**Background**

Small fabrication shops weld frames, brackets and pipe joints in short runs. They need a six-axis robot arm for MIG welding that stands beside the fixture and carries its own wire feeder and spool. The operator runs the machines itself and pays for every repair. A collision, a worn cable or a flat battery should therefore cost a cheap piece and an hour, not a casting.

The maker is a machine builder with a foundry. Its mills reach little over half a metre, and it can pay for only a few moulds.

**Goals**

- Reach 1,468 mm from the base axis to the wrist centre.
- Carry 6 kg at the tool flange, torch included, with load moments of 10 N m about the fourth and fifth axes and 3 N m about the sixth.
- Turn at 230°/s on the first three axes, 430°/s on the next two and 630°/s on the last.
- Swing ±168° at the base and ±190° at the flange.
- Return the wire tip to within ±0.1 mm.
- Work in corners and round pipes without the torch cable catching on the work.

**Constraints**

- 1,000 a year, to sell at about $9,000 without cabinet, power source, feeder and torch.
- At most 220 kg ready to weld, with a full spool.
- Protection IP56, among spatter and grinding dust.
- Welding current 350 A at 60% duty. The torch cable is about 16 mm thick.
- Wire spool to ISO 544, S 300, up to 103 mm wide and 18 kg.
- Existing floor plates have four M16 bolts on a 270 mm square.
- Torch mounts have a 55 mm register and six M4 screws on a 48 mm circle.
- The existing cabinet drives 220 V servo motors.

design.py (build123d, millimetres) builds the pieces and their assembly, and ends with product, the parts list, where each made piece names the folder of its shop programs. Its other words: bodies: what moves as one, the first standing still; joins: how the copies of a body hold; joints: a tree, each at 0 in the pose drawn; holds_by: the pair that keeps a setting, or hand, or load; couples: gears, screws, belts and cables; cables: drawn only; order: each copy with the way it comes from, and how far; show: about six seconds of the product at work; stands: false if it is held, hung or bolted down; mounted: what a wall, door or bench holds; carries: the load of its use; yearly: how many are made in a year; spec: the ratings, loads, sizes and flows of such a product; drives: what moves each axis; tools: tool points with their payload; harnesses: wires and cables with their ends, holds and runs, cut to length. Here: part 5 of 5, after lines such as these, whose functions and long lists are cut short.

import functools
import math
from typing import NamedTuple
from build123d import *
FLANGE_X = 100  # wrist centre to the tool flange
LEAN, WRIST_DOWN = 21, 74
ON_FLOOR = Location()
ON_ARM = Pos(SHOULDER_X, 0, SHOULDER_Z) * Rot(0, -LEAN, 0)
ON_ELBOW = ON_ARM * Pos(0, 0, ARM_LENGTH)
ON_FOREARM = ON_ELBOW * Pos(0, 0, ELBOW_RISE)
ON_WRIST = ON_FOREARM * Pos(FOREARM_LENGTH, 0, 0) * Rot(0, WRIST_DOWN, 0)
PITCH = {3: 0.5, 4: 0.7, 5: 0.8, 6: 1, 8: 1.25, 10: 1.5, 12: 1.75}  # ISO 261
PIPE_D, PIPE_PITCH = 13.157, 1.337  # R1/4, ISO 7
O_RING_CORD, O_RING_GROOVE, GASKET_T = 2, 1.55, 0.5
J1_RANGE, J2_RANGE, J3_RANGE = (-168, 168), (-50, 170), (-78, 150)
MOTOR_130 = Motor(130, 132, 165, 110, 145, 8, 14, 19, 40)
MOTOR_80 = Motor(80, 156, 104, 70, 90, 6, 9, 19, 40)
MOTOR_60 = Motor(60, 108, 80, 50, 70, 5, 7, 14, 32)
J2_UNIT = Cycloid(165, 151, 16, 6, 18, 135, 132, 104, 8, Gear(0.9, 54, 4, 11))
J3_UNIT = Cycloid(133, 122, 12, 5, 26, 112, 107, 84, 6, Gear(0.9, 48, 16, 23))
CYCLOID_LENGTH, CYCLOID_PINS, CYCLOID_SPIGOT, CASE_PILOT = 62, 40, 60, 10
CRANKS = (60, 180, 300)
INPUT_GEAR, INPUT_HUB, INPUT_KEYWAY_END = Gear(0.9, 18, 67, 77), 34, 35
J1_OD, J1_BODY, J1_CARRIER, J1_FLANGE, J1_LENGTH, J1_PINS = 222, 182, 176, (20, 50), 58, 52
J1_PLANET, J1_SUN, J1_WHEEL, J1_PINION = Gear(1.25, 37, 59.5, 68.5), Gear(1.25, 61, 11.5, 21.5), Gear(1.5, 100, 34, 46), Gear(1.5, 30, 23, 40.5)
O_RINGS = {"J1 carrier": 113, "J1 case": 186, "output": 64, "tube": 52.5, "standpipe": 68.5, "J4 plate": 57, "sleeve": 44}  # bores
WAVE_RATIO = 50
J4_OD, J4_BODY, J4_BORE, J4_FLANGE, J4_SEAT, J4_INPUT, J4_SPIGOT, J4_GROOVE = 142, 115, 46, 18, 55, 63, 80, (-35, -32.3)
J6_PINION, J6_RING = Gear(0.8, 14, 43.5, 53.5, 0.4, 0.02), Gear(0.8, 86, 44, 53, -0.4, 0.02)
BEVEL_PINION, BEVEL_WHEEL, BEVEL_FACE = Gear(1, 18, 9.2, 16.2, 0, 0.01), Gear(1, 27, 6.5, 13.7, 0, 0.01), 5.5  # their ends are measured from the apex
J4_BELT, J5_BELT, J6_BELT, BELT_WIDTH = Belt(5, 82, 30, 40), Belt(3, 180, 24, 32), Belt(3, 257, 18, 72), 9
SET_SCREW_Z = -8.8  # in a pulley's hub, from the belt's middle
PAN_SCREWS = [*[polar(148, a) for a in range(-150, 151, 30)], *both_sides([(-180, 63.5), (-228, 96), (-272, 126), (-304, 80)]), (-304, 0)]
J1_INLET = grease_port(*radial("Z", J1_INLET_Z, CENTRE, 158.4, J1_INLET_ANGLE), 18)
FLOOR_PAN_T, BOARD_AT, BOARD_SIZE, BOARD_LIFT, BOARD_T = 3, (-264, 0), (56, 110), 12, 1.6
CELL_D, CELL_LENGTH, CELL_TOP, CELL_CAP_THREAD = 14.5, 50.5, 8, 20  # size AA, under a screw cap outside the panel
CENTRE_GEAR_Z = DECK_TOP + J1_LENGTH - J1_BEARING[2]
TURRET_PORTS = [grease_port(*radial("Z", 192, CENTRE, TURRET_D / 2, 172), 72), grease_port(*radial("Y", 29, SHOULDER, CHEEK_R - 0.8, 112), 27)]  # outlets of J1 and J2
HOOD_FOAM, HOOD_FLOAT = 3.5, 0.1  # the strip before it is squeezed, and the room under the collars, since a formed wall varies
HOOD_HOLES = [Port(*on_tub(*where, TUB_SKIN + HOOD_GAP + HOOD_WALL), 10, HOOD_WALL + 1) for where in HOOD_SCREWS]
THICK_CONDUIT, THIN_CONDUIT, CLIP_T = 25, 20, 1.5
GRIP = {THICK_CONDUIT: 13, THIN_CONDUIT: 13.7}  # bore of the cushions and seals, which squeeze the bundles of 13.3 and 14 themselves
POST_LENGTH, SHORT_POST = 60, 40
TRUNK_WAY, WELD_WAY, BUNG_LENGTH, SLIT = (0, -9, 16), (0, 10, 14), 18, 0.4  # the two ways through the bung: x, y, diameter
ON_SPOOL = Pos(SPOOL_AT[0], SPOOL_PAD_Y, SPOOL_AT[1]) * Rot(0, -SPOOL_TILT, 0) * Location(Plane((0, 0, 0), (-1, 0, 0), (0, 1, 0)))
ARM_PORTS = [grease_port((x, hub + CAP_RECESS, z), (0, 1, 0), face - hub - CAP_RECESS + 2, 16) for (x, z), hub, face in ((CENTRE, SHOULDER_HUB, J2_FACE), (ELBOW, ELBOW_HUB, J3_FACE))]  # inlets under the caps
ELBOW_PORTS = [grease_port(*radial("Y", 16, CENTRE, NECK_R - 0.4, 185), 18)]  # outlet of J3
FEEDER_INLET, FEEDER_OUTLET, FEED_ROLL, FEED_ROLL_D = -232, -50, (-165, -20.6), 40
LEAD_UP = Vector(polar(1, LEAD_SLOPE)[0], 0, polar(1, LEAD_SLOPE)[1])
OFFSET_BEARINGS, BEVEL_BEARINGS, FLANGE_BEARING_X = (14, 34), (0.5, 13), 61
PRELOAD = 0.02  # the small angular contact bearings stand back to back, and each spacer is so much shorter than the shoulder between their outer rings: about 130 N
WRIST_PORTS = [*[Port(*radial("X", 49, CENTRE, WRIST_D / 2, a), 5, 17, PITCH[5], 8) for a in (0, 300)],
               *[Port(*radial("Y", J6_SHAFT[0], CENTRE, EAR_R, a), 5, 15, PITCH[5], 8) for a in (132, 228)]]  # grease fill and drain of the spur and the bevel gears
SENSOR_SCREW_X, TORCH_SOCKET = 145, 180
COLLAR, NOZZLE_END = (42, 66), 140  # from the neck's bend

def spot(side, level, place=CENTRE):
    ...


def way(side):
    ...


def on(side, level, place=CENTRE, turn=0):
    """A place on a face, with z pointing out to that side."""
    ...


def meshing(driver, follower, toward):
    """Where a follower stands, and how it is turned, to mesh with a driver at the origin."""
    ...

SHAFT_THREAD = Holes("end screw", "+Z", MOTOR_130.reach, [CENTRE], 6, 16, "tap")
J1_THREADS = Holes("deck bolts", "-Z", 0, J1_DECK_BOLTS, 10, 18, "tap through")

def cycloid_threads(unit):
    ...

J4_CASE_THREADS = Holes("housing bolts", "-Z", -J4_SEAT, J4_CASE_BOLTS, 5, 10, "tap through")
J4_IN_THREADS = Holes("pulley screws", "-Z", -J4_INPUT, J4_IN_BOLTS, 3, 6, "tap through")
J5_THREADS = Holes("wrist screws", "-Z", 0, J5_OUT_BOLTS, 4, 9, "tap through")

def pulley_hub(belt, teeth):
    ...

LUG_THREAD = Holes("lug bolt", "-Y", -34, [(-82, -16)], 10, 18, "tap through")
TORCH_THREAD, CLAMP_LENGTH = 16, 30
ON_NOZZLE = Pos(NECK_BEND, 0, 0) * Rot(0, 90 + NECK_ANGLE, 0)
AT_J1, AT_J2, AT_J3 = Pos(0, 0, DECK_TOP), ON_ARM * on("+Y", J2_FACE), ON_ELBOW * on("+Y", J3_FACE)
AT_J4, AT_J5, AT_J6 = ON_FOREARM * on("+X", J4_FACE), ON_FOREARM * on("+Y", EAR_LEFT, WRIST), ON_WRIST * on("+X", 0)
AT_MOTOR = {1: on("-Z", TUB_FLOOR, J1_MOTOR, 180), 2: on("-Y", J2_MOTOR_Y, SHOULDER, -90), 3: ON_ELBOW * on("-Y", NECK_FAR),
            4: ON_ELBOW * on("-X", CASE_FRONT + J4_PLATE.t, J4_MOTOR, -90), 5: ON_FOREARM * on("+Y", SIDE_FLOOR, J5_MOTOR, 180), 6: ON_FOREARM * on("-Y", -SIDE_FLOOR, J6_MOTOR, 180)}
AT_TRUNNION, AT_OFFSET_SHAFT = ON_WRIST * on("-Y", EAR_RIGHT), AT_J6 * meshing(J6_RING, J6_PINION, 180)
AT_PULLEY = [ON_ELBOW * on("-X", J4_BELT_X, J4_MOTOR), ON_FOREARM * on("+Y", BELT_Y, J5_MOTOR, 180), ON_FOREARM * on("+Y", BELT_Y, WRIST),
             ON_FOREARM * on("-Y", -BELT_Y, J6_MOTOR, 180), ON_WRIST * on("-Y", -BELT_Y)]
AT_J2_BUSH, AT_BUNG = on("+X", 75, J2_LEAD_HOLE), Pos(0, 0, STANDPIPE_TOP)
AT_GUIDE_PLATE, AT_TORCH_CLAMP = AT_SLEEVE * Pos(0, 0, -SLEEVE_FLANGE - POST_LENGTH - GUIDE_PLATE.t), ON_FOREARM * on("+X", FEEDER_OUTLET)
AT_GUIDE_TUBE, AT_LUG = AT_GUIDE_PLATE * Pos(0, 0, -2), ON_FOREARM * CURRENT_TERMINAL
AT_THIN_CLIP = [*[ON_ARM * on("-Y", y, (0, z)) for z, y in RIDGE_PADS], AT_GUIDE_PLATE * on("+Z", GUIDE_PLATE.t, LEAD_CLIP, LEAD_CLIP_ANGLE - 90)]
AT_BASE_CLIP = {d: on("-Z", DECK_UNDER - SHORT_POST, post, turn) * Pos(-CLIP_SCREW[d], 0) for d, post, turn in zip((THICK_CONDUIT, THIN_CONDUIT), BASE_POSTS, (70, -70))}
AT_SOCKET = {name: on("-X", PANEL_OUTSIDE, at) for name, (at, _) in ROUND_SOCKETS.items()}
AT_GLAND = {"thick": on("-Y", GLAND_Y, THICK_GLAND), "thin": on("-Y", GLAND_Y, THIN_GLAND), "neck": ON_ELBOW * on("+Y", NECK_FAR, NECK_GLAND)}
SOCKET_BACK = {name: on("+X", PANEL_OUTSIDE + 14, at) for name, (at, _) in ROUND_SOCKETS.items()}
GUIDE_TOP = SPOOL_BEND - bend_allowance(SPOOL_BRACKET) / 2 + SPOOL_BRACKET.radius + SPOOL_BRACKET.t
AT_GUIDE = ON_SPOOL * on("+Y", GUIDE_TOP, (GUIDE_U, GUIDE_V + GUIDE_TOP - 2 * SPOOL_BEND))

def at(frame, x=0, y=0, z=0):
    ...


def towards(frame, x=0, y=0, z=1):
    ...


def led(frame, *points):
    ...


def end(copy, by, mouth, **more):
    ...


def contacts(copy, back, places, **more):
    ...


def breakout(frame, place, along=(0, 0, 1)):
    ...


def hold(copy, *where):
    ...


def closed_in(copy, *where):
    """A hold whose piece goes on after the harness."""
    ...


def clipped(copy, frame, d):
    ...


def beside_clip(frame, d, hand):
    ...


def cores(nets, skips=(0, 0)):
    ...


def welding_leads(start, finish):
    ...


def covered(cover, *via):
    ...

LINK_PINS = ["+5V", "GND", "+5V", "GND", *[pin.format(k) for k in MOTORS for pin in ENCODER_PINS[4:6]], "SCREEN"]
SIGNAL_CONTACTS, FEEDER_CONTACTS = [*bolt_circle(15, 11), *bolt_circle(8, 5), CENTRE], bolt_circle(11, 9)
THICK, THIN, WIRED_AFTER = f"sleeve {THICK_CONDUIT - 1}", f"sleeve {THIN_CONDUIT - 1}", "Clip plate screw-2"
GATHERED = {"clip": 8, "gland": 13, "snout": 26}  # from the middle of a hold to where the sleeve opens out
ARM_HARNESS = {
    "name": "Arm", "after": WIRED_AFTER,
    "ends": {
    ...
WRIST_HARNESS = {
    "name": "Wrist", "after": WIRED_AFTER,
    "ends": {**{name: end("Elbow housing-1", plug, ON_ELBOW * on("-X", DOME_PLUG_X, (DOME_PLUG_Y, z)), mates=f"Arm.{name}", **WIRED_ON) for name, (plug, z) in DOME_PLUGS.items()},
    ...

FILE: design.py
WELDING_LEAD = {
    "name": "Welding lead", "after": WIRED_AFTER,
    "ends": {"socket": end("Welding socket-1", "lead", SOCKET_BACK["weld"]),
             "feeder": end("Lug bolt-1", "ring M10", AT_LUG * on("+X", 0), row=towards(AT_LUG), after="Lug bolt-1", amps=350, mm2=70)},
    "holds": {
        "base": clipped("Thin conduit clip-4", AT_BASE_CLIP[THIN_CONDUIT], THIN_CONDUIT),
        "trunk": closed_in("Trunk bung-1", AT_BUNG, (*WELD_WAY[:2], -7)), "turret": hold("Thin conduit gland-1", AT_GLAND["thin"], (0, 0, 6)),
        **{f"clip {k}": clipped(f"Thin conduit clip-{k}", clip, THIN_CONDUIT) for k, clip in enumerate(AT_THIN_CLIP, 1)},
        "over gland": breakout(AT_GLAND["thin"], (0, 0, 6 + GATHERED["gland"])),
        **{f"under {k}": beside_clip(clip, THIN_CONDUIT, -1) for k, clip in enumerate(AT_THIN_CLIP, 1)},
        **{f"over {k}": beside_clip(clip, THIN_CONDUIT, 1) for k, clip in enumerate(AT_THIN_CLIP[:2], 1)},
    },
    "runs": [
        covered("braid", "socket", 235, [-235, 48, 80], [-180, 24, 42], "base"),
        covered("braid", "base", 600, [-70, 78, 22], [0, 104, 18], [52, 80, 18], [40, 32, 22], [6, 12, 56], [0, 10, 110], [0, 10, 220], "trunk"),
        covered("braid", "trunk", 310, [-28, 10, 342], [-72, -25, 312], [-90, -66, 260], [-100, -105, 247], "turret"),
        ["turret", GATHERED["gland"], "over gland"],
        covered(THIN, "over gland", 549, [-98, -210, 246], [-60, -235, 285], [16, -215, 380], [93, -175, 509], "under 1"),
        *[[f"under {k}", GATHERED["clip"], f"clip {k}", GATHERED["clip"], f"over {k}"] for k in (1, 2)],
        covered(THIN, "over 1", 246, at(ON_ARM, 0, -166, 330), "under 2"),
        covered(THIN, "over 2", 329, *led(ON_ELBOW, (-6, -170, -44), (0, -160, 80)), "under 3"),
        ["under 3", GATHERED["clip"], "clip 3"], covered("sleeve", "clip 3", 135, "feeder"),
    ],
    "wires": welding_leads("socket", "feeder"),
}
TORCH_CABLE = {
    "name": "Torch cable", "after": WIRED_AFTER,
    "ends": {"feeder": end("Torch clamp-1", "ferrule", AT_TORCH_CLAMP * Pos(0, 0, 3), amps=350, mm2=70), "torch": end("Shock sensor-1", "lead", ON_WRIST * on("-X", TORCH_SOCKET))},
    "holds": {"clamp": hold("Torch clamp-1", AT_TORCH_CLAMP, (0, 0, CLAMP_LENGTH - 5))},
    "runs": [covered("sleeve", "feeder", 17, "clamp", 872, *led(ON_FOREARM, (55, 0, 0), (250, 0, 0), (450, 0, 2), (530, 0, 16), (600, 0, 55), (655, 0, 25)), *led(ON_WRIST, (45, 0, 0), (110, 0, 0)), "torch")],
    "wires": [*welding_leads("feeder", "torch"), *[[net, f"feeder.{pin}", f"torch.{pin}", f"AWG24 flex PTFE {colour}", 0.02] for pin, net, colour in ((4, "+24V", "brown"), (5, "SHOCK", "white"))]],
    "cables": [{"kind": kind, "d": 4, "from": "feeder", "to": "torch"} for kind in ("black steel liner hose for the welding wire", "black PTFE hose 4x2.5")],
}
SIGNAL_LINK = {
    "name": "Signal link", "after": WIRED_AFTER,
    "ends": {"socket": contacts("Signal socket-1", SOCKET_BACK["signal"], enumerate(SIGNAL_CONTACTS, 1)), "board": {"board": "Encoder board-1", "ref": "J7"}},
    "runs": [["socket", 150, [-262, -60, 90], "board"]],
    "cables": [{"kind": "8x2x0.14 screened cable, twisted pairs", "d": 7, "from": "socket", "to": "board", "cores": cores((net, 0.3 if pin < 4 else 0.02) for pin, net in enumerate(LINK_PINS))}],
}
CELL_LEAD = {
    "name": "Cell lead", "after": "@connector panel",
    "ends": {"holder": end("Cell holder-1", "lead", AT_SOCKET["cell"] * on("-Z", CELL_TOP - CELL_LENGTH - 3), pitch=4), "board": {"board": "Encoder board-1", "ref": "BT1"}},
    "runs": [covered("twisted", "holder", 110, "board")],
    "wires": [["CELL", "holder.1", "board.1", "AWG26 red", 0.01], ["GND", "holder.2", "board.2", "AWG26 black", 0.01]],
}
# The welding wire slides from the spool to the feeder in a Bowden casing of 1.8 m. It hangs free between its ends; its middle is given on the turret
WIRE_CONDUIT = {"d": 26, "finish": "black rubber", "through": [
    ["turret", at(AT_GUIDE, 0, 0, 24), towards(AT_GUIDE)], ["turret", [-470, 360, 770]], ["turret", [-670, 540, 670]], ["turret", [-880, 400, 590]], ["turret", [-750, 120, 800]],
    ["elbow", [-490, 10, 1060]], ["elbow", at(ON_FOREARM, FEEDER_INLET - 18), towards(ON_FOREARM, 1, 0, 0)]]}
WELDING_WIRE = {"d": 1.2, "finish": "copper", "through": [["turret", at(AT_GUIDE, 0, 0, -GUIDE_TOP)], ["turret", at(AT_GUIDE, 0, 0, 24)]]}  # from the winding, through the cover's outlet

# ================================================================ product
BLUE, STEEL, BLACK_STEEL = "#2f6fcb paint", "ground steel", "blackened steel"
GEAR_STEEL, CAST_ALLOY, BAR_ALLOY = "case-hardening steel 16MnCr5", "aluminium A356", "aluminium 6061-T6"
MADE = {
    "Base": ("cast iron", BLUE), "Turret": ("ductile iron", BLUE), "Lower arm": ("ductile iron", BLUE),
    "Elbow housing": (CAST_ALLOY, BLUE), "Junction dome": (CAST_ALLOY, BLUE), "Forearm": (CAST_ALLOY, BLUE),
    "Left cover": (CAST_ALLOY, BLUE), "Right cover": (CAST_ALLOY, BLUE), "Wrist body": (CAST_ALLOY, BLUE),
    **dict.fromkeys(["Centre gear", "Centre wheel", "J1 pinion", "Input gear", "Offset shaft"], (GEAR_STEEL, STEEL)), "Ring gear": ("nitriding steel 31CrMoV9", STEEL),
    "Cable tube": ("steel C45", BLACK_STEEL), "Trunnion": ("steel C45", BLACK_STEEL), "Bevel shaft": ("alloy steel 42CrMo4", STEEL), "Tool flange": ("alloy steel 42CrMo4", BLACK_STEEL),
    "Spool spindle": ("steel C45", "zinc steel"), "Shoulder cap": (BAR_ALLOY, BLUE), "Elbow cap": (BAR_ALLOY, BLUE), "Wrist nose": (BAR_ALLOY, BLUE),
    "Bearing retainer": (BAR_ALLOY, "#202020 paint"), "Torch adapter": ("phenolic laminate", "#2c2c2c plastic"), "J4 pulley": (BAR_ALLOY, "aluminium"),
    "Guard sleeve": (BAR_ALLOY, "aluminium"), "Spool hub": ("acetal (POM)", "black plastic"), "Brake collar": ("acetal (POM)", "black plastic"),
    "Motor hood": ("ABS V0", "#6e6e6c plastic"), "Motor can": ("PC-ABS V0", "#707072 plastic"), "Spool cover": ("ABS V0", "#c9c9cb plastic"),
    **dict.fromkeys(["Conduit boot", "Pan gasket", "Panel gasket", "Side gasket", "Dome gasket", "Rear gasket"], ("rubber NBR", "black rubber")),
    "Floor pan": ("steel DC01", "zinc steel"), "Connector panel": ("mild steel S235", BLUE),
    "Cable bridge": ("mild steel S235", "zinc steel"), "Conduit bracket": ("mild steel S235", "#6e6e6c paint"), "Spool bracket": ("structural steel S355", "#858585 paint"),
    "Clip plate": ("mild steel S235", "#202020 paint"), "Belt cover": ("aluminium 5052-H32", BLUE), "J4 motor plate": ("mild steel S235", "zinc steel"),
    "Wrist motor plate": ("mild steel S235", "zinc steel"), "Feeder bracket": ("aluminium 5052-H32", "#858585 paint"), "Feeder insulator": ("phenolic laminate", "#d8d4c8 plastic"),
    "Eccentric bush": ("steel C45", STEEL), "Stop pin": ("structural steel S355", BLACK_STEEL), "Spool spring": ("spring steel", "zinc steel"), "Encoder board": ("FR4", "green plastic"),
    "Base stop pin": ("structural steel S355", BLACK_STEEL),
    "Elbow stop pin": ("structural steel S355", BLACK_STEEL), "Standpipe": (BAR_ALLOY, "aluminium"), "Tube liner": ("PTFE", "white plastic"), "Steady ring": ("acetal (POM)", "black plastic"),
    **dict.fromkeys(["Guide plate", "Guide tube"], ("stainless steel 304", "stainless steel")), **dict.fromkeys(["Trunk bung", "Snout block", "Outlet block"], ("silicone", "black rubber")),
}
# Cap screws are class 12.9. All screws go in with thread locker, and plugs, threads that go through a sealed wall and the faces of the wrist nose with sealant; neither is listed as a join
SCREWS = {
    "ISO7380 M5x10": ["Floor pan screw", "Cap screw"], "ISO7380 M3x6": ["Board screw", "Bevel screw"], "ISO7380 M5x12": ["Panel screw"], "ISO7380 M5x16": ["Hood screw"],
    "ISO4762 M3x10": ["J4 pulley screw"], "ISO4762 M3x12": ["J5 housing screw"], "ISO4762 M3x16": ["Trunnion screw"],
    "ISO4762 M4x8": ["Socket screw"], "ISO4762 M4x10": ["Wrist motor screw"], "ISO4762 M4x12": ["Wrist plate screw", "Adapter screw"],
    "ISO4762 M4x16": ["Dome screw", "Belt cover screw", "Side cover screw"], "ISO4762 M4x20": ["J5 output screw"], "ISO4762 M4x40": ["Nose screw"], "ISO4762 M4x45": ["Sensor screw"],
    "ISO4762 M5x10": ["Earth screw"], "ISO4762 M5x14": ["Earth bar screw"], "ISO4762 M5x12": ["Can screw", "J4 motor screw"], "ISO4762 M5x16": ["Cable tube screw", "Feeder screw", "J4 plate screw", "Insulator screw"],
    "ISO4762 M5x20": ["J4 housing bolt"], "ISO4762 M5x30": ["J3 case bolt", "Forearm bolt"], "ISO4762 M6x10": ["Clip screw"], "ISO4762 M6x12": ["Bridge screw", "Conduit bracket screw", "Guide screw"],
    "ISO4762 M6x16": ["Pinion screw", "Clip plate screw", "Feeder bracket screw"], "ISO4762 M6x20": ["J2 case bolt", "J3 motor screw"], "ISO4762 M6x30": ["Elbow bolt"],
    "ISO4762 M6x50": ["Input gear screw"], "ISO4762 M8x16": ["Spool bracket screw"], "ISO4762 M8x25": ["Main motor screw"], "ISO4762 M8x35": ["Shoulder bolt"],
    "ISO4762 M10x20": ["Lug bolt"], "ISO4762 M10x25": ["Spindle screw"], "ISO4762 M10x35": ["J1 deck bolt"], "ISO4762 M10x45": ["J1 case bolt"],
    "ISO4026 M3x4": ["Set screw"], "ISO4026 M5x6": ["Grease screw"], "ISO4026 M5x16": ["Collar screw"], "ISO2338 4x10": ["Dowel"],
    "ISO2338 4x12": ["Cover dowel"], "ISO7089 M5": ["Earth washer"], "ISO7089 M10": ["Lug washer"], "ISO4026 M5x20": ["Mesh screw"], "ISO4026 M8x10": ["Deck plug"],
}


def thread(d, pitch, start, end, male=False):
    ends = [list(p) if isinstance(p, (tuple, Vector)) else [0, 0, p] for p in (start, end)]
    return {"male": male, "d": d, "pitch": pitch, "from": ends[0], "to": ends[1]}


def tapped(holes):
    mouths = [spot(holes.side, holes.level, place) for place in holes.places]
    return [thread(holes.d, PITCH[holes.d], mouth, mouth - way(holes.side) * holes.depth) for mouth in mouths]


def bought(name, material, finish, grams, threads=(), **more):
    return {"bought": name, "material": material, "finish": finish, "grams": grams, **({"threads": list(threads)} if threads else {}), **more}


def servo(case, rotor, name, grams, threads=()):
    name = f"AC servo motor {name}, 220 V, 3000 rpm (5000 at most), with 24 V spring brake and 17-bit multi-turn absolute encoder"
    return {case: bought(name, "aluminium", "#606062 paint", round(0.75 * grams)), rotor: bought(name, "steel", STEEL, round(0.25 * grams), threads)}


def cycloid(axis, name, grams, threads, finish="grey steel"):
    return {f"{axis} reducer case": bought(name, "alloy steel", finish, round(0.37 * grams)), f"{axis} reducer carrier": bought(name, "alloy steel", STEEL, round(0.63 * grams) - 3 * 170, tapped(threads)),
            f"{axis} crankshaft": bought(name, "alloy steel", STEEL, 170)}


def pulley(belt, teeth, bore, grams, sides="XY"):
    hub = [thread(3, 0.5, *[spot(side, d / 2, (0, SET_SCREW_Z)) for d in (pulley_hub(belt, teeth), bore)]) for side in sides]
    return bought(f"timing pulley HTD {belt.pitch}M, {teeth} teeth, 9 mm belt, bore {bore} with keyway, short hub", "aluminium", "aluminium", grams, hub)


def rubber(name, grams, **more):
    return bought(name, "rubber NBR", "black rubber", grams, **more)


def rings(piece, name, grams):
    return {f"{piece} {part}": bought(name, "bearing steel", STEEL, round(share * grams)) for part, share in (("inner", 0.3), ("outer", 0.7))}


def fitting(name, size, grams, material="PA6", finish="black plastic"):
    return bought(name, material, finish, grams, [thread(size, 1.5, 0, -10, True)])


def standoff(length, grams):
    return bought(f"brass pillar M6, stud and socket, {length} high", "brass", "brass", grams, [thread(6, 1, 0, -10, True), thread(6, 1, length, length - 12)])


J1_REDUCER, J2_REDUCER, J3_REDUCER = (f"cycloidal reducer {size}, with angular contact main bearings" for size in (
    "hollow size 50, 32.54 to 1, 490 N m", "size 50, 121 to 1, 500 N m", "size 25, 107.67 to 1, 245 N m"))
J4_REDUCER = "strain wave reducer, sealed large-bore hollow unit 32, 50 to 1, 43 N m, bore 46, with crossed roller bearing"
J5_REDUCER = "strain wave reducer, sealed unit 17 with input shaft, 50 to 1, 16 N m, with crossed roller bearing"
TORCH = "air-cooled robot MIG torch 350 A 60%, with shock sensor"
CELL_HOLDER = "sealed panel holder for one AA cell, with spring contact, M25 thread"
FEEDER = "wire feeder 24 V 60 W, 1 to 18 m/min, with geared motor, encoder, gas valve and a gasketed, screwed hood over rolls and levers"
PIECES = {
    **{name: {"folder": name.lower().replace(" ", "_"), "material": material, "finish": finish} for name, (material, finish) in MADE.items()},
    **{name: {"bought": size} for size, names in SCREWS.items() for name in names},
    **servo("J1 motor", "J1 rotor", "1.5 kW, 4.8 N m, flange 130", 7000, tapped(SHAFT_THREAD)),
    **servo("J2 motor", "J2 rotor", "1.8 kW, 5.7 N m, flange 130", 7800, tapped(SHAFT_THREAD)),
    **servo("J3 motor", "J3 rotor", "750 W, 2.4 N m, flange 80", 3200, tapped(SHAFT_THREAD)),
    **servo("J4 motor", "J4 rotor", "200 W, 0.64 N m, flange 60", 1300),
    **servo("Wrist motor", "Wrist rotor", "100 W, 0.32 N m, flange 40", 640),
    **cycloid("J1", J1_REDUCER, 14600, J1_THREADS),
    **cycloid("J2", J2_REDUCER, 6800, cycloid_threads(J2_UNIT), BLUE),
    **cycloid("J3", J3_REDUCER, 3800, cycloid_threads(J3_UNIT), BLUE),
    "J4 reducer housing": bought(J4_REDUCER, "alloy steel", "grey steel", 900, tapped(J4_CASE_THREADS)),
    "J4 reducer output": bought(J4_REDUCER, "alloy steel", STEEL, 1100),
    "J4 wave generator": bought(J4_REDUCER, "alloy steel", STEEL, 400, tapped(J4_IN_THREADS)),
    "J5 reducer housing": bought(J5_REDUCER, "alloy steel", BLUE, 380),
    "J5 reducer output": bought(J5_REDUCER, "alloy steel", STEEL, 210, tapped(J5_THREADS)),
    "J5 wave generator": bought(J5_REDUCER, "alloy steel", STEEL, 90),
    "J4 motor pulley": pulley(J4_BELT, J4_BELT.driver, 14, 55), "J5 motor pulley": pulley(J5_BELT, J5_BELT.driver, 8, 15), "J5 pulley": pulley(J5_BELT, J5_BELT.follower, 8, 27),
    "J6 motor pulley": pulley(J6_BELT, J6_BELT.driver, 8, 9), "J6 pulley": pulley(J6_BELT, J6_BELT.follower, 8, 100, ""),
    **{f"{axis} belt": rubber(f"timing belt HTD {b.pitch}M, 9 wide, endless, {b.pitch * b.teeth} long", 14, flexible=True) for axis, b in (("J4", J4_BELT), ("J5", J5_BELT), ("J6", J6_BELT))},
    "Bevel pinion": bought("hardened and lapped bevel gear, module 1, 18 teeth, D bore 7", "alloy steel", STEEL, 6),
    "Bevel wheel": bought("hardened and lapped bevel gear, module 1, 27 teeth, D bore 7", "alloy steel", STEEL, 15),
    **rings("Small bearing", "sealed angular contact ball bearing 8 x 22 x 7, 25 degrees, flush ground, 3.3 kN, 1.4 kN static", 12),  # size 708; the seals keep the grease from the belt
    **rings("J1 reducer bearing", J1_REDUCER, 104),
    **rings("Gear bearing", "thin section bearing 60 x 78 x 10, radial, C3, 11.4 kN", 104),
    **rings("Trunnion bearing", "sealed thin section bearing 50 x 65 x 7, radial, C4, 6.1 kN", 52),
    **rings("Flange bearing", "crossed roller bearing 50 x 66 x 8, 7.2 kN", 80),
    "J1 lip seal": rubber("NBR radial lip seal 50 x 62 x 5", 11), "J6 rear seal": rubber("NBR radial lip seal 45 x 52 x 4", 4), "J4 lip seal": rubber("NBR radial lip seal 44 x 60 x 7", 18),
    "J6 front seal": rubber("NBR radial lip seal 60 x 72 x 7", 14), "End cap seal": rubber("rubber-covered end cap seal 30 x 4", 5),
    **{piece: rubber(f"O-ring {bore:g} x {O_RING_CORD}, NBR", round(bore / 80, 1)) for piece, bore in (
        ("J1 carrier seal", O_RINGS["J1 carrier"]), ("J1 case seal", O_RINGS["J1 case"]), ("Output seal", O_RINGS["output"]), ("J2 case seal", J2_UNIT.body - 3.5),
        ("J3 case seal", J3_UNIT.body - 3.5), ("Cable tube seal", O_RINGS["tube"]), ("Main motor seal", MOTOR_130.pilot + 3), ("J3 motor seal", MOTOR_80.pilot + 3),
        ("Standpipe seal", O_RINGS["standpipe"]), ("J4 case seal", J4_BODY - 3.5), ("J4 motor seal", MOTOR_60.pilot + 3), ("J4 plate seal", O_RINGS["J4 plate"]), ("Sleeve seal", O_RINGS["sleeve"]))},
    "Motor key": bought("motor shaft key 6 x 6 x 20, round ends", "steel C45", "bright steel", 5.3),
    "J4 key": bought("motor shaft key 5 x 5 x 14, round ends", "steel C45", "bright steel", 2.5), "Wrist key": bought("shaft key 3 x 3 x 14, round ends", "steel C45", "bright steel", 0.9),
    "J6 key": bought("shaft key 2 x 2 x 10, round ends", "steel C45", "bright steel", 0.3),
    "Pinion washer": bought("shaft end washer 6.4 x 25 x 2", "steel", BLACK_STEEL, 7), "Spring washer": bought("large washer 8.4 x 40 x 2", "steel", "zinc steel", 19),
    "Earth lock washer": bought("serrated lock washer 5.3 x 10 x 0.6", "spring steel", "zinc steel", 0.3),
    **{piece: bought(f"bearing spacer 8 x 11 x {shoulder - PRELOAD:g}, ground {PRELOAD} shorter than its measured shoulder", "steel", STEEL, grams)
       for piece, shoulder, grams in (("Spacer ring", 5.5, 1.9), ("Spacer sleeve", 13, 4.5))},
    "Wave washer": bought("wave washer for bearings 71 x 77 x 0.4, 2.1 high, 100 N at 1.5", "spring steel", BLACK_STEEL, 2.2, flexible=True),
    "Bevel shim": bought("shim ring 7 x 13 x 0.3, chosen to suit the mesh", "steel", STEEL, 0.2), "Bevel washer": bought("large washer 3.2 x 9 x 0.8", "steel", BLACK_STEEL, 0.3),
    "Grease plug": bought("taper screw plug DIN906 R1/4, steel, hexagon socket 7", "steel", "zinc steel", 8, [thread(PIPE_D, PIPE_PITCH, 0, -10, True)]),
    "Stop buffer": bought("polyurethane buffer sleeve 25 x 32 x 24, 95 Shore A", "TPU", "black plastic", 9),
    "Base stop buffer": bought("polyurethane buffer sleeve 25 x 32 x 55, 95 Shore A", "TPU", "black plastic", 21),
    "Elbow stop buffer": bought("polyurethane buffer sleeve 16 x 22 x 24, 95 Shore A", "TPU", "black plastic", 5),
    "Earth bar": bought("earth terminal bar, 8 ways of 4 mm2, brass", "brass", "brass", 55),
    "Cell holder": bought(CELL_HOLDER, "PA6", "black plastic", 14, [thread(25, 1.5, 0, -10, True), thread(CELL_CAP_THREAD, 1, 3, CELL_TOP - 0.5, True)]),
    "Cell cap": bought("screw cap of the " + CELL_HOLDER, "PA6", "black plastic", 5, [thread(CELL_CAP_THREAD, 1, 3, CELL_TOP)]),
    "Backup cell": bought("primary cell ER14505, size AA, 3.6 V 2.4 Ah", "steel", "#7a3f9d plastic", 18),
    "Hood seal": bought("self-adhesive EPDM foam strip, cut to length", "foam", "black rubber", 1),
    "Hood gasket": bought(f"self-adhesive EPDM foam strip 15 x {HOOD_FOAM}, cut to length", "foam", "black rubber", 8),
    "Edge bush": bought("push-in edge bush for steel conduit 25 x 1, heat-stabilised nylon, 150 C", "PA6", "black plastic", 1),
    "Hood bush": bought("collar bush 5.3 x 7 x 5.1, collar 15", "steel", "zinc steel", 2.5),
    "J2 lead bush": rubber("slit rubber cable bush with collar, for a hole of 20, bore 6.5", 5),
    "Tie post": standoff(POST_LENGTH, 43), "Short post": standoff(SHORT_POST, 28),
    "Board spacer": bought("hexagon standoff M3 x 12, 5.5 across flats, brass", "brass", "brass", 2, [thread(3, 0.5, 0, BOARD_LIFT)]),
    "Power socket": bought("modular heavy-duty connector, bulkhead housing 16 B, 500 V, 6 contacts of 40 A, 12 of 16 A, 12 of 10 A and a leading earth contact", "aluminium", "grey paint", 240),
    "Signal socket": fitting("circular panel socket M23, 17 contacts, M25 thread", 25, 60, "brass", "nickel"),
    "Feeder socket": fitting("circular panel socket, 12 contacts, 60 V 5 A, M20 thread", 20, 35, "brass", "nickel"),
    "Welding socket": fitting("insulated welding current panel socket 35-70, 400 A", 32, 110),
    "Gas inlet": fitting("push-in bulkhead fitting for 6 mm hose, M16", 16, 25, "brass", "nickel"),
    "Wire guide coupling": fitting("insulated wire conduit bulkhead coupling M16", 16, 20),
    "Neck gland": fitting("cable gland M20 x 1.5, short, nylon", 20, 11), "Lead bush": rubber("slit rubber cable bush with collar, for a hole of 20, bore 7.5", 5),
    **dict.fromkeys(["Thick conduit gland", "Thin conduit gland"], fitting("brass cable gland M32 x 1.5 with silicone seal, clamps 11 to 21, 200 C", 32, 80, "brass", BLACK_STEEL)),
    **{f"Lock nut M{d}": bought(f"gland lock nut M{d} x 1.5, brass", "brass", "nickel", round(0.6 * d), [thread(d, 1.5, 0, -5)]) for d in (16, 20, 25, 32)},
    **{piece: bought(f"P-clip {d} mm, band 15 x 1.5, plated steel, M6, with a silicone cushion of bore {bore}", "steel", "chrome", grams) for piece, d, bore, grams in (
        ("Thick conduit clip", THICK_CONDUIT, GRIP[THICK_CONDUIT], 26), ("Thin conduit clip", THIN_CONDUIT, GRIP[THIN_CONDUIT], 21), ("Trunk clip", THICK_CONDUIT, TRUNK_WAY[2], 26))},
    "Star knob": bought("star knob 44 with M8 x 20 stud", "PA6", "black plastic", 30, [thread(8, 1.25, 0, -20, True)]),
    "Wire spool": bought("spool S 300 of 1.2 mm welding wire, part used", "ABS", "#8a8a8a plastic", 5700),
    "Wire feeder": bought(FEEDER, "aluminium", "aluminium", 3350, [*tapped(LUG_THREAD), thread(TORCH_THREAD, 1.5, (FEEDER_OUTLET, 0, 0), (FEEDER_OUTLET - 12, 0, 0))]),
    "Torch clamp": fitting("insulated power pin socket M16 with collet cable clamp, for a robot torch cable of 350 A", TORCH_THREAD, 40, "brass"), "Feed roll": bought(FEEDER, "steel", STEEL, 180),
    "Shock sensor": bought(TORCH, "aluminium", "#2c2c2c paint", 780), "Torch neck": bought(TORCH, "copper", "#303236 paint", 330),
    "Nozzle holder": bought(TORCH, "brass", "brass", 20), "Gas nozzle": bought(TORCH, "copper", "nickel", 75), "Contact tip": bought(TORCH, "copper", "copper", 38),
}
for dark in ("Side cover screw", "Dome screw"):
    PIECES[dark]["finish"] = BLACK_STEEL
for bright in ("Cap screw", "Clip screw", "Clip plate screw", "Conduit bracket screw", "Hood screw"):
    PIECES[bright]["finish"] = "zinc steel"

BODIES = {"base": []}
SLIPPED_ON = {"in_place": "wound"}  # an endless belt is hooked over the motor's pulley, slid onto the open side of the other, and tensioned by the motor plate


def copies(name, last, first=1):
    return [f"{name}-{k}" for k in range(first, last + 1)]


def put(come_from, travel, **on_bodies):
    """A step of the order: the copies that go on each body. A name without a number is its first copy."""
    step = {"put": []}
    for body, names in on_bodies.items():
        names = [name if name[-1].isdigit() and "-" in name else name + "-1" for name in ([names] if isinstance(names, str) else names)]
        BODIES.setdefault(body.replace("_", " "), []).extend(names)
        step["put"] += names
    return step | ({"from": come_from, "travel": travel} if travel else {})


def first(**on_bodies):
    return put(None, 0, **on_bodies)


def aside(name, come_from, travel, *steps):
    return [{"group": name, "steps": list(steps)}, {"put": ["@" + name], "from": come_from, "travel": travel}]


def plugged(frame, ports, body, name, start=1):
    return [put(towards(frame, *-Vector(port.along)), 18, **{body: f"{name}-{k}"}) for k, port in enumerate(ports, start)]


def cranks(axis):
    return {f"{axis}_crank_{k}": f"{axis} crankshaft-{k}" for k in (1, 2, 3)}


def pulley_steps(k, body, name):
    key = f"Wrist key-{k}" if k else "J4 key"
    return [put(towards(AT_PULLEY[k], 1, 0, 0), 4, **{body: key}), put(towards(AT_PULLEY[k]), 25, **{body: name}),
            *[put(towards(AT_PULLEY[k], *side), 36, **{body: f"Set screw-{2 * k + n}"}) for n, side in enumerate((FRONT, LEFT), 1)]]


def wrist_drive(k, axis, outward, inward):
    rotor = f"{axis}_rotor"
    return [*aside(f"{axis} drive", outward, 130, first(forearm=f"Wrist motor-{k}", **{rotor: f"Wrist rotor-{k}"}), put(outward, 30, forearm=f"Wrist motor plate-{k}"),
                   put(inward, 100, forearm=copies("Wrist motor screw", 4 * k, 4 * k - 3)), *pulley_steps(2 * k - 1, rotor, f"{axis} motor pulley")),
            put(outward, 30, forearm=copies("Wrist plate screw", 3 * k, 3 * k - 2)), first(forearm=f"{axis} belt") | SLIPPED_ON]


UP, DOWN, LEFT, RIGHT, FRONT, BACK = [0, 0, 1], [0, 0, -1], [0, 1, 0], [0, -1, 0], [1, 0, 0], [-1, 0, 0]
AHEAD, BEHIND, ABOVE = towards(ON_FOREARM, 1, 0, 0), towards(ON_FOREARM, -1, 0, 0), towards(ON_FOREARM)
TO_TOOL, FROM_TOOL = towards(AT_J6), towards(AT_J6, 0, 0, -1)
ORDER = [
    first(base="Base"),
    put(UP, 70, base="Base stop pin"), put(UP, 60, base="Base stop buffer"), put(UP, 100, base=copies("Deck plug", 4)), *plugged(ON_FLOOR, [J1_INLET], "base", "Grease plug", 4),
    *aside("turret", UP, 100,
           first(turret="Turret"), put(RIGHT, 45, turret="Stop pin-2"), put(RIGHT, 30, turret="Stop buffer-2"), put(DOWN, 70, turret="Wave washer"),
           *aside("J1 reducer", DOWN, 70,
                  first(base=["J1 reducer carrier", "J1 reducer bearing outer"], turret="J1 reducer case", centre_gear="J1 reducer bearing inner", **cranks("J1")),
                  put(UP, 25, turret="J1 case seal"), put(DOWN, 5, base="J1 carrier seal"),
                  *aside("centre gear", UP, 25, first(centre_gear="Centre gear"), put(UP, 35, centre_gear="Centre wheel"),
                         put(UP, 12, centre_gear="Gear bearing inner", turret="Gear bearing outer"))),
           put(DOWN, 50, turret=copies("J1 case bolt", 8))),
    put(DOWN, 120, base=copies("J1 deck bolt", 9)),
    *aside("cable tube", DOWN, 230, first(base="Cable tube"), put(UP, 145, base="Cable tube seal")),
    put(DOWN, 100, base=[*copies("Cable tube screw", 4), *copies("Short post", 2)]), put(UP, 160, base="Tube liner"),
    *aside("standpipe", UP, 110, first(turret="Standpipe"), put(DOWN, 10, turret=["J1 lip seal", "Standpipe seal"])),
    *plugged(ON_FLOOR, TURRET_PORTS, "turret", "Grease plug"), first(turret="J2 lead bush") | {"path": [[-40, 0, 0], [0, 0, 60]]},
    *aside("J1 drive", UP, 150, first(turret="J1 motor-1", J1_rotor="J1 rotor-1"), put(DOWN, 45, turret="Main motor seal-1"), put(BACK, 8, J1_rotor="Motor key-1"),
           put(DOWN, 36, J1_rotor="J1 pinion"), put(DOWN, 5, J1_rotor="Pinion washer"), put(DOWN, 18, J1_rotor="Pinion screw")),
    put(UP, 140, turret=copies("Main motor screw", 4)), put(UP, 110, turret=copies("Short post", 4, 3)),
    put(UP, 120, turret="Cable bridge"), put(UP, 80, turret=copies("Bridge screw", 2)),
    *aside("J2 reducer", RIGHT, 100, first(turret="J2 reducer case", lower_arm="J2 reducer carrier", **cranks("J2")), put(LEFT, 45, turret="J2 case seal"), put(RIGHT, 8, lower_arm="Output seal-1")),
    put(RIGHT, 40, turret=copies("J2 case bolt", J2_UNIT.bolts)),
    *aside("J2 drive", LEFT, 110, first(turret="J2 motor-1", J2_rotor="J2 rotor-1"), put(RIGHT, 45, turret="Main motor seal-2"), put(AHEAD, 8, J2_rotor="Motor key-2"),
           put(RIGHT, 36, J2_rotor="Input gear-1"), put(RIGHT, 55, J2_rotor="Input gear screw-1")),
    put(LEFT, 150, turret=copies("Main motor screw", 8, 5)),
    *aside("lower arm", RIGHT, 50, first(lower_arm="Lower arm"), put(LEFT, 45, lower_arm="Stop pin-1"), put(LEFT, 30, lower_arm="Stop buffer-1"),
           put(LEFT, 35, lower_arm="Elbow stop pin"), put(LEFT, 30, lower_arm="Elbow stop buffer"), *plugged(ON_ARM, ARM_PORTS, "lower_arm", "Grease plug", 5)),
    put(RIGHT, 70, lower_arm=copies("Shoulder bolt", 9)),
    *aside("elbow", LEFT, 20,
           first(elbow="Elbow housing"),
           *aside("J3 reducer", RIGHT, 45, first(elbow="J3 reducer case", lower_arm="J3 reducer carrier", **cranks("J3")), put(LEFT, 40, elbow="J3 case seal"), put(RIGHT, 8, lower_arm="Output seal-2")),
           put(RIGHT, 40, elbow=copies("J3 case bolt", J3_UNIT.bolts)),
           *aside("J3 drive", LEFT, 90, first(elbow="J3 motor", J3_rotor="J3 rotor"), put(RIGHT, 45, elbow="J3 motor seal"), put(AHEAD, 8, J3_rotor="Motor key-3"),
                  put(RIGHT, 36, J3_rotor="Input gear-2"), put(RIGHT, 55, J3_rotor="Input gear screw-2")),
           put(LEFT, 150, elbow=copies("J3 motor screw", 4)), put(LEFT, 15, elbow="Neck gland"),
           *plugged(ON_ELBOW, ELBOW_PORTS, "elbow", "Grease plug", 3)),
    put(RIGHT, 60, lower_arm=copies("Elbow bolt", 9)),
    put(RIGHT, 30, lower_arm=["Shoulder cap", "Elbow cap"]), put(RIGHT, 15, lower_arm=copies("Cap screw", 4)),
    *aside("forearm", AHEAD, 150,
           first(forearm="Forearm"), put(towards(ON_FOREARM, *-LEAD_UP), 65, forearm="Lead bush"), put(BEHIND, 15, forearm="J4 lip seal"), put(BEHIND, 15, forearm="Steady ring"),
           put(BEHIND, 10, elbow="J4 reducer housing", forearm="J4 reducer output", J4_input="J4 wave generator"), put(BEHIND, 80, forearm=copies("Forearm bolt", 12)),
           put(BEHIND, 35, elbow="J4 case seal"), put(BEHIND, 10, J4_input="J4 pulley"), put(BEHIND, 90, J4_input=copies("J4 pulley screw", 6))),
    put(BEHIND, 110, elbow=copies("J4 housing bolt", 8)),
    *aside("J4 drive", AHEAD, 34, first(elbow="J4 motor", J4_rotor="J4 rotor"), put(BEHIND, 35, elbow="J4 motor seal"), put(BEHIND, 35, elbow="J4 motor plate"),
           put(AHEAD, 115, elbow=copies("J4 motor screw", 4)), put(BEHIND, 35, elbow="J4 plate seal"), *pulley_steps(0, "J4_rotor", "J4 motor pulley")),
    put(AHEAD, 20, elbow=copies("J4 plate screw", 4)), first(elbow="J4 belt") | SLIPPED_ON,
    put(BEHIND, 10, elbow=copies("Cover dowel", 2)), put(BEHIND, 10, elbow="Rear gasket"), put(BEHIND, 10, elbow="Belt cover"), put(BEHIND, 20, elbow=copies("Belt cover screw", 5)),
    put(BEHIND, 5, elbow="Sleeve seal"), put(BEHIND, 190, elbow="Guard sleeve"), put(BEHIND, 15, elbow=copies("Tie post", 3)),
    *aside("torch guide", BEHIND, 270, first(elbow="Guide plate"), put(AHEAD, 10, elbow="Guide tube"), put(AHEAD, 12, elbow="Edge bush")), put(BEHIND, 15, elbow=copies("Guide screw", 3)),

    *aside("wrist", TO_TOOL, 100, first(wrist="Wrist body"), put(LEFT, 8, wrist="Dowel-1"), put(TO_TOOL, 20, wrist="J6 rear seal"), *plugged(ON_WRIST, WRIST_PORTS, "wrist", "Grease screw"),
           *aside("offset shaft", FROM_TOOL, 90, first(offset_shaft="Offset shaft"), put(FROM_TOOL, 40, offset_shaft="Small bearing inner-2", wrist="Small bearing outer-2"),
                  put(FROM_TOOL, 35, offset_shaft="Spacer sleeve"), put(FROM_TOOL, 40, wrist="Eccentric bush"),
                  put(FROM_TOOL, 20, offset_shaft="Small bearing inner-1", wrist="Small bearing outer-1"),
                  *[put(FROM_TOOL, 12, offset_shaft=name) for name in ("Bevel shim", "Bevel wheel", "Bevel washer", "Bevel screw")]),
           put(towards(ON_WRIST), 30, wrist=copies("Mesh screw", 2)), put(FROM_TOOL, 12, wrist="End cap seal"),
           *aside("J6 spindle", TO_TOOL, 25, first(wrist="Wrist nose"), put(TO_TOOL, 22, flange="Flange bearing inner", wrist="Flange bearing outer"),
                  put(TO_TOOL, 48, flange="Tool flange"), put(FROM_TOOL, 28, flange="Ring gear")),
           put(TO_TOOL, 35, wrist="Bearing retainer"), put(TO_TOOL, 18, wrist="J6 front seal"), put(TO_TOOL, 50, wrist=copies("Nose screw", 6))),
    *aside("J5 reducer", LEFT, 45, first(forearm="J5 reducer housing", wrist="J5 reducer output", J5_input="J5 wave generator"),
           *pulley_steps(2, "J5_input", "J5 pulley")),
    put(LEFT, 30, forearm=copies("J5 housing screw", 6)), put(RIGHT, 125, wrist=copies("J5 output screw", 4)),
    *aside("trunnion", RIGHT, 35, first(wrist="Trunnion"), put(LEFT, 15, wrist="Trunnion bearing inner", forearm="Trunnion bearing outer"),
           *aside("bevel shaft", LEFT, 40, first(bevel_shaft="Bevel shaft"), put(RIGHT, 35, bevel_shaft="Small bearing inner-3", wrist="Small bearing outer-3"),
                  put(RIGHT, 30, bevel_shaft="Spacer ring"), *[put(LEFT, 12, bevel_shaft=name) for name in ("Bevel shim-2", "Bevel pinion", "Bevel washer-2", "Bevel screw-2")]),
           put(RIGHT, 20, bevel_shaft="Small bearing inner-4", wrist="Small bearing outer-4"), put(TO_TOOL, 4, bevel_shaft="J6 key"),
           *[put(RIGHT, 15, bevel_shaft=name) for name in ("J6 pulley", "Bevel washer-3", "Bevel screw-3")]),
    put(RIGHT, 45, wrist=copies("Trunnion screw", 4)),
    *wrist_drive(1, "J5", LEFT, RIGHT),
    put(ABOVE, 10, elbow="Feeder bracket"), put(ABOVE, 20, elbow=copies("Feeder bracket screw", 4)),
    put(ABOVE, 10, elbow="Feeder insulator"), put(towards(ON_FOREARM, 0, 0, -1), 80, elbow=copies("Insulator screw", 2)),
    *aside("feeder", ABOVE, 60, first(elbow="Wire feeder", feed_roll="Feed roll"), put(AHEAD, 12, elbow="Torch clamp")), put(ABOVE, 18, elbow=copies("Feeder screw", 4)),
    put(TO_TOOL, 8, flange="Dowel-2"), put(TO_TOOL, 15, flange="Torch adapter"), put(TO_TOOL, 20, flange=copies("Adapter screw", 6)),
    put(TO_TOOL, 10, flange=["Shock sensor", "Torch neck", "Nozzle holder", "Gas nozzle", "Contact tip"]), put(TO_TOOL, 80, flange=copies("Sensor screw", 4)),
    put(RIGHT, 125, turret="Conduit boot"),
    *aside("conduit bracket", RIGHT, 45, first(turret="Conduit bracket"), put(RIGHT, 12, turret=["Thick conduit gland", "Thin conduit gland"]), put(LEFT, 45, turret=copies("Lock nut M32", 3, 2))),
    put(RIGHT, 15, turret=copies("Conduit bracket screw", 2)),
    put(RIGHT, 20, elbow="Dome gasket"), put(RIGHT, 70, lower_arm=copies("Clip plate", 2)), put(RIGHT, 70, lower_arm=copies("Clip plate screw", 2)),  # the harnesses are laid here, and then closed in
    put(RIGHT, 70, lower_arm=[*copies("Thick conduit clip", 4), *copies("Thin conduit clip", 2)]),
    put(RIGHT, 70, lower_arm=[*copies("Clip plate screw", 4, 3), *copies("Clip screw", 4)]),
    put(UP, 25, turret="Trunk bung"), put(DOWN, 45, base=["Trunk clip", "Thin conduit clip-4"]), put(DOWN, 55, base=copies("Clip screw", 7, 6)),
    put(AHEAD, 12, elbow="Thin conduit clip-3"), put(AHEAD, 12, elbow="Clip screw-5"), put(RIGHT, 10, elbow="Lug washer"), put(RIGHT, 25, elbow="Lug bolt"),
    put(RIGHT, 20, elbow=["Snout block", "Outlet block"]), put(RIGHT, 45, elbow="Junction dome"),
    put(RIGHT, 55, elbow=copies("Dome screw", 4)),
    put(DOWN, 90, base="Earth lock washer"), put(DOWN, 90, base="Earth washer"), put(DOWN, 100, base="Earth screw"),
    *aside("connector panel", BACK, 50, first(base="Connector panel"), put(BACK, 50, base=["Power socket", "Signal socket", "Feeder socket", "Welding socket", "Gas inlet", "Cell holder"]),
           put(BACK, 35, base=copies("Socket screw", 4)), put(FRONT, 45, base=[*[f"Lock nut M{d}" for d in (16, 20, 25, 32)], "Lock nut M25-2", "Earth bar", "Panel gasket"]),
           put(FRONT, 16, base=copies("Earth bar screw", 2))),
    put(BACK, 15, base=copies("Panel screw", 8)), put(BACK, 55, base="Backup cell"), put(BACK, 12, base="Cell cap"),
    *wrist_drive(2, "J6", RIGHT, LEFT),
    *aside("floor pan", DOWN, 45, first(base="Floor pan"), put(UP, 5, base=["Pan gasket", *copies("Board spacer", 4)]), put(DOWN, 8, base=copies("Board screw", 4)),
           put(UP, 5, base="Encoder board"), put(UP, 8, base=copies("Board screw", 8, 5))),
    put(DOWN, 14, base=copies("Floor pan screw", len(PAN_SCREWS))),
    put(LEFT, 20, forearm="Side gasket-1"), put(LEFT, 20, forearm="Left cover"), put(LEFT, 30, forearm=copies("Side cover screw", 9)),
    put(RIGHT, 20, forearm="Side gasket-2"), put(RIGHT, 20, forearm="Right cover"), put(RIGHT, 30, forearm=copies("Side cover screw", 18, 10)),
    first(turret="Hood gasket") | {"in_place": "wound"}, *aside("hood", UP, 60, first(turret="Motor hood"), put(FRONT, 15, turret="Hood seal")),
    *plugged(ON_FLOOR, HOOD_HOLES, "turret", "Hood bush"), *plugged(ON_FLOOR, HOOD_HOLES, "turret", "Hood screw"),
    put(LEFT, 120, turret="Motor can"), put(LEFT, 135, turret=copies("Can screw", 3)),
    *aside("spool bracket", LEFT, 20, first(turret="Spool bracket"), put(LEFT, 5, turret="Spool spindle"), put(RIGHT, 28, turret="Spindle screw"),
           put(towards(AT_GUIDE), 12, turret="Wire guide coupling"), put(towards(AT_GUIDE, 0, 0, -1), 8, turret="Lock nut M16-2")),
    put(LEFT, 20, turret=copies("Spool bracket screw", 4)),
    put(LEFT, 125, spool="Spool hub"), put(LEFT, 125, spool="Wire spool"),
    *aside("spool brake", LEFT, 40, first(turret="Brake collar"), put(towards(ON_SPOOL, 1, 0, 0), 30, turret="Collar screw")), put(LEFT, 16, turret="Spool spring"),
    put(LEFT, 5, turret="Spring washer"), put(LEFT, 110, turret="Spool cover"), put(LEFT, 22, turret="Star knob"),
]


def hinge(name, fixed, moving, frame, axis, span=None):
    return {"name": name, "type": "hinge", "on": fixed, "moves": moving, "at": at(frame), "axis": axis, **({"range": span} if span else {})}


def spins(body, fixed, frame, axis):
    return hinge(body, fixed, body, frame, axis)


def couple(follows, drive, ratio, follower, driver, **more):
    return {"follows": follows, "drive": drive, "ratio": ratio, "between": [follower, driver], **more}


def belted(axis, drive, belt):
    return couple(f"{axis} rotor", drive, belt.follower / belt.driver, f"{axis} motor pulley-1", f"{axis} pulley-1", belt=f"{axis} belt-1")


def drive(axis, motor, rated, peak, speed, **more):
    return {"joint": axis, "by": [motor, motor.replace("motor", "rotor")], "rated": rated, "peak": peak, "speed": speed, "brake": True, **more}


def pose(*angles):
    return {f"J{k}": angle for k, angle in enumerate(angles, 1)}


# A fillet weld three quarters of the way round an upright pipe of 300 mm, a metre in front of the robot.
WELD_PATH = [(-17, -17, -34, 13, 19, 111), (-18, -41, -7, 12, 7, 66), (-11, -62, 23, 7, -8, 33), (0, -73, 41, 0, -17, 0),
             (11, -62, 23, -7, -8, -33), (18, -41, -7, -12, 7, -66), (17, -17, -34, -13, 19, -111)]
J2_ANGLE = 90 + LEAN
CYCLOIDS = [("J1", "base", AT_J1, J1_SUN, J1_PLANET, UP, J1_PINS), ("J2", "lower arm", AT_J2, INPUT_GEAR, J2_UNIT.planet, RIGHT, -CYCLOID_PINS), ("J3", "lower arm", AT_J3, INPUT_GEAR, J3_UNIT.planet, RIGHT, CYCLOID_PINS)]
PRESS_FITS = [
    ("J1 reducer bearing inner-1", "Centre gear-1"), ("Gear bearing inner-1", "Centre gear-1"), ("Centre wheel-1", "Centre gear-1"),
    ("J1 lip seal-1", "Standpipe-1"), ("J6 rear seal-1", "Wrist body-1"), ("J6 front seal-1", "Bearing retainer-1"), ("End cap seal-1", "Wrist body-1"),
    ("Conduit boot-1", "Turret-1"), ("Lead bush-1", "Forearm-1"), ("Dowel-1", "Wrist body-1"), ("Dowel-2", "Tool flange-1"), ("Ring gear-1", "Tool flange-1"),
    ("Trunnion bearing inner-1", "Trunnion-1"), ("Flange bearing inner-1", "Tool flange-1"),
    *[(f"Small bearing inner-{k}", shaft) for k, shaft in enumerate(["Offset shaft-1"] * 2 + ["Bevel shaft-1"] * 2, 1)],
    ("J4 lip seal-1", "Forearm-1"), ("J2 lead bush-1", "Turret-1"), ("Base stop pin-1", "Base-1"), ("Stop pin-1", "Lower arm-1"), ("Stop pin-2", "Turret-1"),
    ("Base stop buffer-1", "Base stop pin-1"), *[(f"Stop buffer-{k}", f"Stop pin-{k}") for k in (1, 2)], ("Elbow stop pin-1", "Lower arm-1"), ("Elbow stop buffer-1", "Elbow stop pin-1"),
    ("Trunk bung-1", "Standpipe-1"), ("Snout block-1", "Junction dome-1"), ("Outlet block-1", "Junction dome-1"), ("Steady ring-1", "Forearm-1"),
    ("Edge bush-1", "Guide tube-1"), *[(pin, "Elbow housing-1") for pin in copies("Cover dowel", 2)],
]

product = {
    "name": "Six-axis hollow-wrist MIG welding robot, 6 kg, 1468 mm",
    "yearly": 1000,
    "pieces": PIECES,
    "bodies": BODIES,
    "joins": [*[[*pair, "press"] for pair in PRESS_FITS], ["Hood seal-1", "Motor hood-1", "glue"], ["Hood gasket-1", "Turret-1", "glue"], ["Guide tube-1", "Guide plate-1", "weld"],
              ["Bevel pinion-1", "Bevel shaft-1", "glue"], ["Bevel wheel-1", "Offset shaft-1", "glue"]],  # retaining compound, once the shims are chosen; the flats carry the torque
    "joints": [  # the ranges are the controller's; J1, J2 and J3 meet a padded stop just beyond each end
        hinge("J1", "base", "turret", AT_J1, UP, list(J1_RANGE)),
        hinge("J2", "turret", "lower arm", AT_J2, RIGHT, [limit - J2_ANGLE for limit in J2_RANGE]),
        hinge("J3", "lower arm", "elbow", AT_J3, RIGHT, list(J3_RANGE)),
        hinge("J4", "elbow", "forearm", AT_J4, AHEAD, [-190, 190]),
        hinge("J5", "forearm", "wrist", ON_WRIST, RIGHT, [-110 + WRIST_DOWN, 130 + WRIST_DOWN]),
        hinge("J6", "wrist", "flange", AT_J6 * Pos(0, 0, FLANGE_BEARING_X), TO_TOOL, [-190, 190]),
        *[spins(f"{axis} crank {k}", carrier, frame * meshing(sun, planet, a), about) for axis, carrier, frame, sun, planet, about, _ in CYCLOIDS for k, a in enumerate(CRANKS, 1)],
        spins("centre gear", "turret", Pos(0, 0, CENTRE_GEAR_Z), UP),
        spins("J1 rotor", "turret", AT_MOTOR[1], UP), spins("J2 rotor", "turret", AT_MOTOR[2], RIGHT), spins("J3 rotor", "elbow", AT_MOTOR[3], RIGHT),
        spins("J4 input", "elbow", AT_J4, AHEAD), spins("J4 rotor", "elbow", AT_MOTOR[4], AHEAD),
        spins("J5 input", "forearm", AT_J5, RIGHT), spins("J5 rotor", "forearm", AT_MOTOR[5], RIGHT),
        spins("offset shaft", "wrist", AT_OFFSET_SHAFT, TO_TOOL), spins("bevel shaft", "wrist", AT_TRUNNION, LEFT), spins("J6 rotor", "forearm", AT_MOTOR[6], LEFT),
        spins("feed roll", "elbow", ON_FOREARM * on("+Y", 0, FEED_ROLL), LEFT),
        spins("spool", "turret", ON_SPOOL, LEFT) | {"holds_by": ["Brake collar-1", "Wire spool-1"]},
    ],
    "couples": [
        *[couple(f"{axis} crank {k}", axis, pins, f"{axis} crankshaft-{k}", f"{axis} reducer {'case' if pins > 0 else 'carrier'}-1", unit=True) for axis, *_, pins in CYCLOIDS for k in (1, 2, 3)],
        couple("centre gear", "J1", -1 - J1_PINS * J1_PLANET.teeth / J1_SUN.teeth, "Centre gear-1", "J1 crankshaft-1", planet=True),
        couple("J1 rotor", "centre gear", -J1_WHEEL.teeth / J1_PINION.teeth, "J1 pinion-1", "Centre wheel-1"),
        couple("J2 rotor", "J2", 1 + CYCLOID_PINS * J2_UNIT.planet.teeth / INPUT_GEAR.teeth, "Input gear-1", "J2 crankshaft-1", planet=True),
        couple("J3 rotor", "J3", -1 - CYCLOID_PINS * J3_UNIT.planet.teeth / INPUT_GEAR.teeth, "Input gear-2", "J3 crankshaft-1", planet=True),
        couple("J4 input", "J4", -WAVE_RATIO, "J4 wave generator-1", "J4 reducer output-1", unit=True), belted("J4", "J4 input", J4_BELT),
        couple("J5 input", "J5", -WAVE_RATIO, "J5 wave generator-1", "J5 reducer output-1", unit=True), belted("J5", "J5 input", J5_BELT),
        couple("offset shaft", "J6", -J6_RING.teeth / J6_PINION.teeth, "Offset shaft-1", "Ring gear-1"),
        couple("bevel shaft", "offset shaft", BEVEL_WHEEL.teeth / BEVEL_PINION.teeth, "Bevel pinion-1", "Bevel wheel-1"),
        belted("J6", "bevel shaft", J6_BELT),  # bending J5 turns this pulley too, and the controller adds 4 motor degrees for each degree
    ],
    # Rated: the motor's torque x ratio x efficiency, or the reducer's rating where that is less.
    "drives": [
        drive("J1", "J1 motor-1", 410, 1200, 230),  # 108.5 to 1
        drive("J2", "J2 motor-1", 500, 1250, 230),  # 121 to 1
        drive("J3", "J3 motor-1", 205, 612, 230),  # 107.7 to 1
        drive("J4", "J4 motor-1", 29, 86, 430),  # 66.7 to 1
        drive("J5", "Wrist motor-1", 15, 34, 430),  # 66.7 to 1
        drive("J6", "Wrist motor-2", 10, 18, 630, **{"with": "J5"}),  # 36.9 to 1; at the peak the bevel teeth bear 180 MPa at the root, and the worst small bearing 1.0 kN
        {"joint": "feed roll", "by": ["Wire feeder-1", "Feed roll-1"], "rated": 3, "peak": 6, "speed": 860},
    ],
    "tools": [{"on": "Tool flange-1", "at": at(AT_J6, 0, 0, FLANGE_X), "payload_kg": 6}],
    "harnesses": [ARM_HARNESS, WRIST_HARNESS, SIGNAL_LINK, CELL_LEAD, WELDING_LEAD, TORCH_CABLE],
    "cables": [WIRE_CONDUIT, WELDING_WIRE],
    "order": ORDER,
    "show": [
        {"move": pose(*WELD_PATH[0]), "seconds": 1.3},
        *[{"move": pose(*angles) | {"feed roll": 300 * k, "spool": 50 * k}, "seconds": 0.65, "steady": True} for k, angles in enumerate(WELD_PATH[1:], 1)],
        {"move": pose(0, 0, 0, 0, 0, 0), "seconds": 1.3},
    ],
    "carries": [{"on": ["Feeder bracket-1"], "newtons": 150}, {"on": ["Spool spindle-1"], "newtons": 200}],
    "stands": False,
    "mounted": ["Base-1"],
    "spec": {
        "grams": 187000,  # about 170 kg for the body, and an estimate of 17 kg for feeder, torch, spool and their brackets
        "ip": 56,
        "flows": [{"of": "argon", "bar": 0.2, "in": at(ON_WRIST, TORCH_SOCKET + 3), "out": at(ON_WRIST * ON_NOZZLE, 5.5, 0, NOZZLE_END - 3), "bore": 1.5}],  # the torch; hoses bring the gas there
    },
}
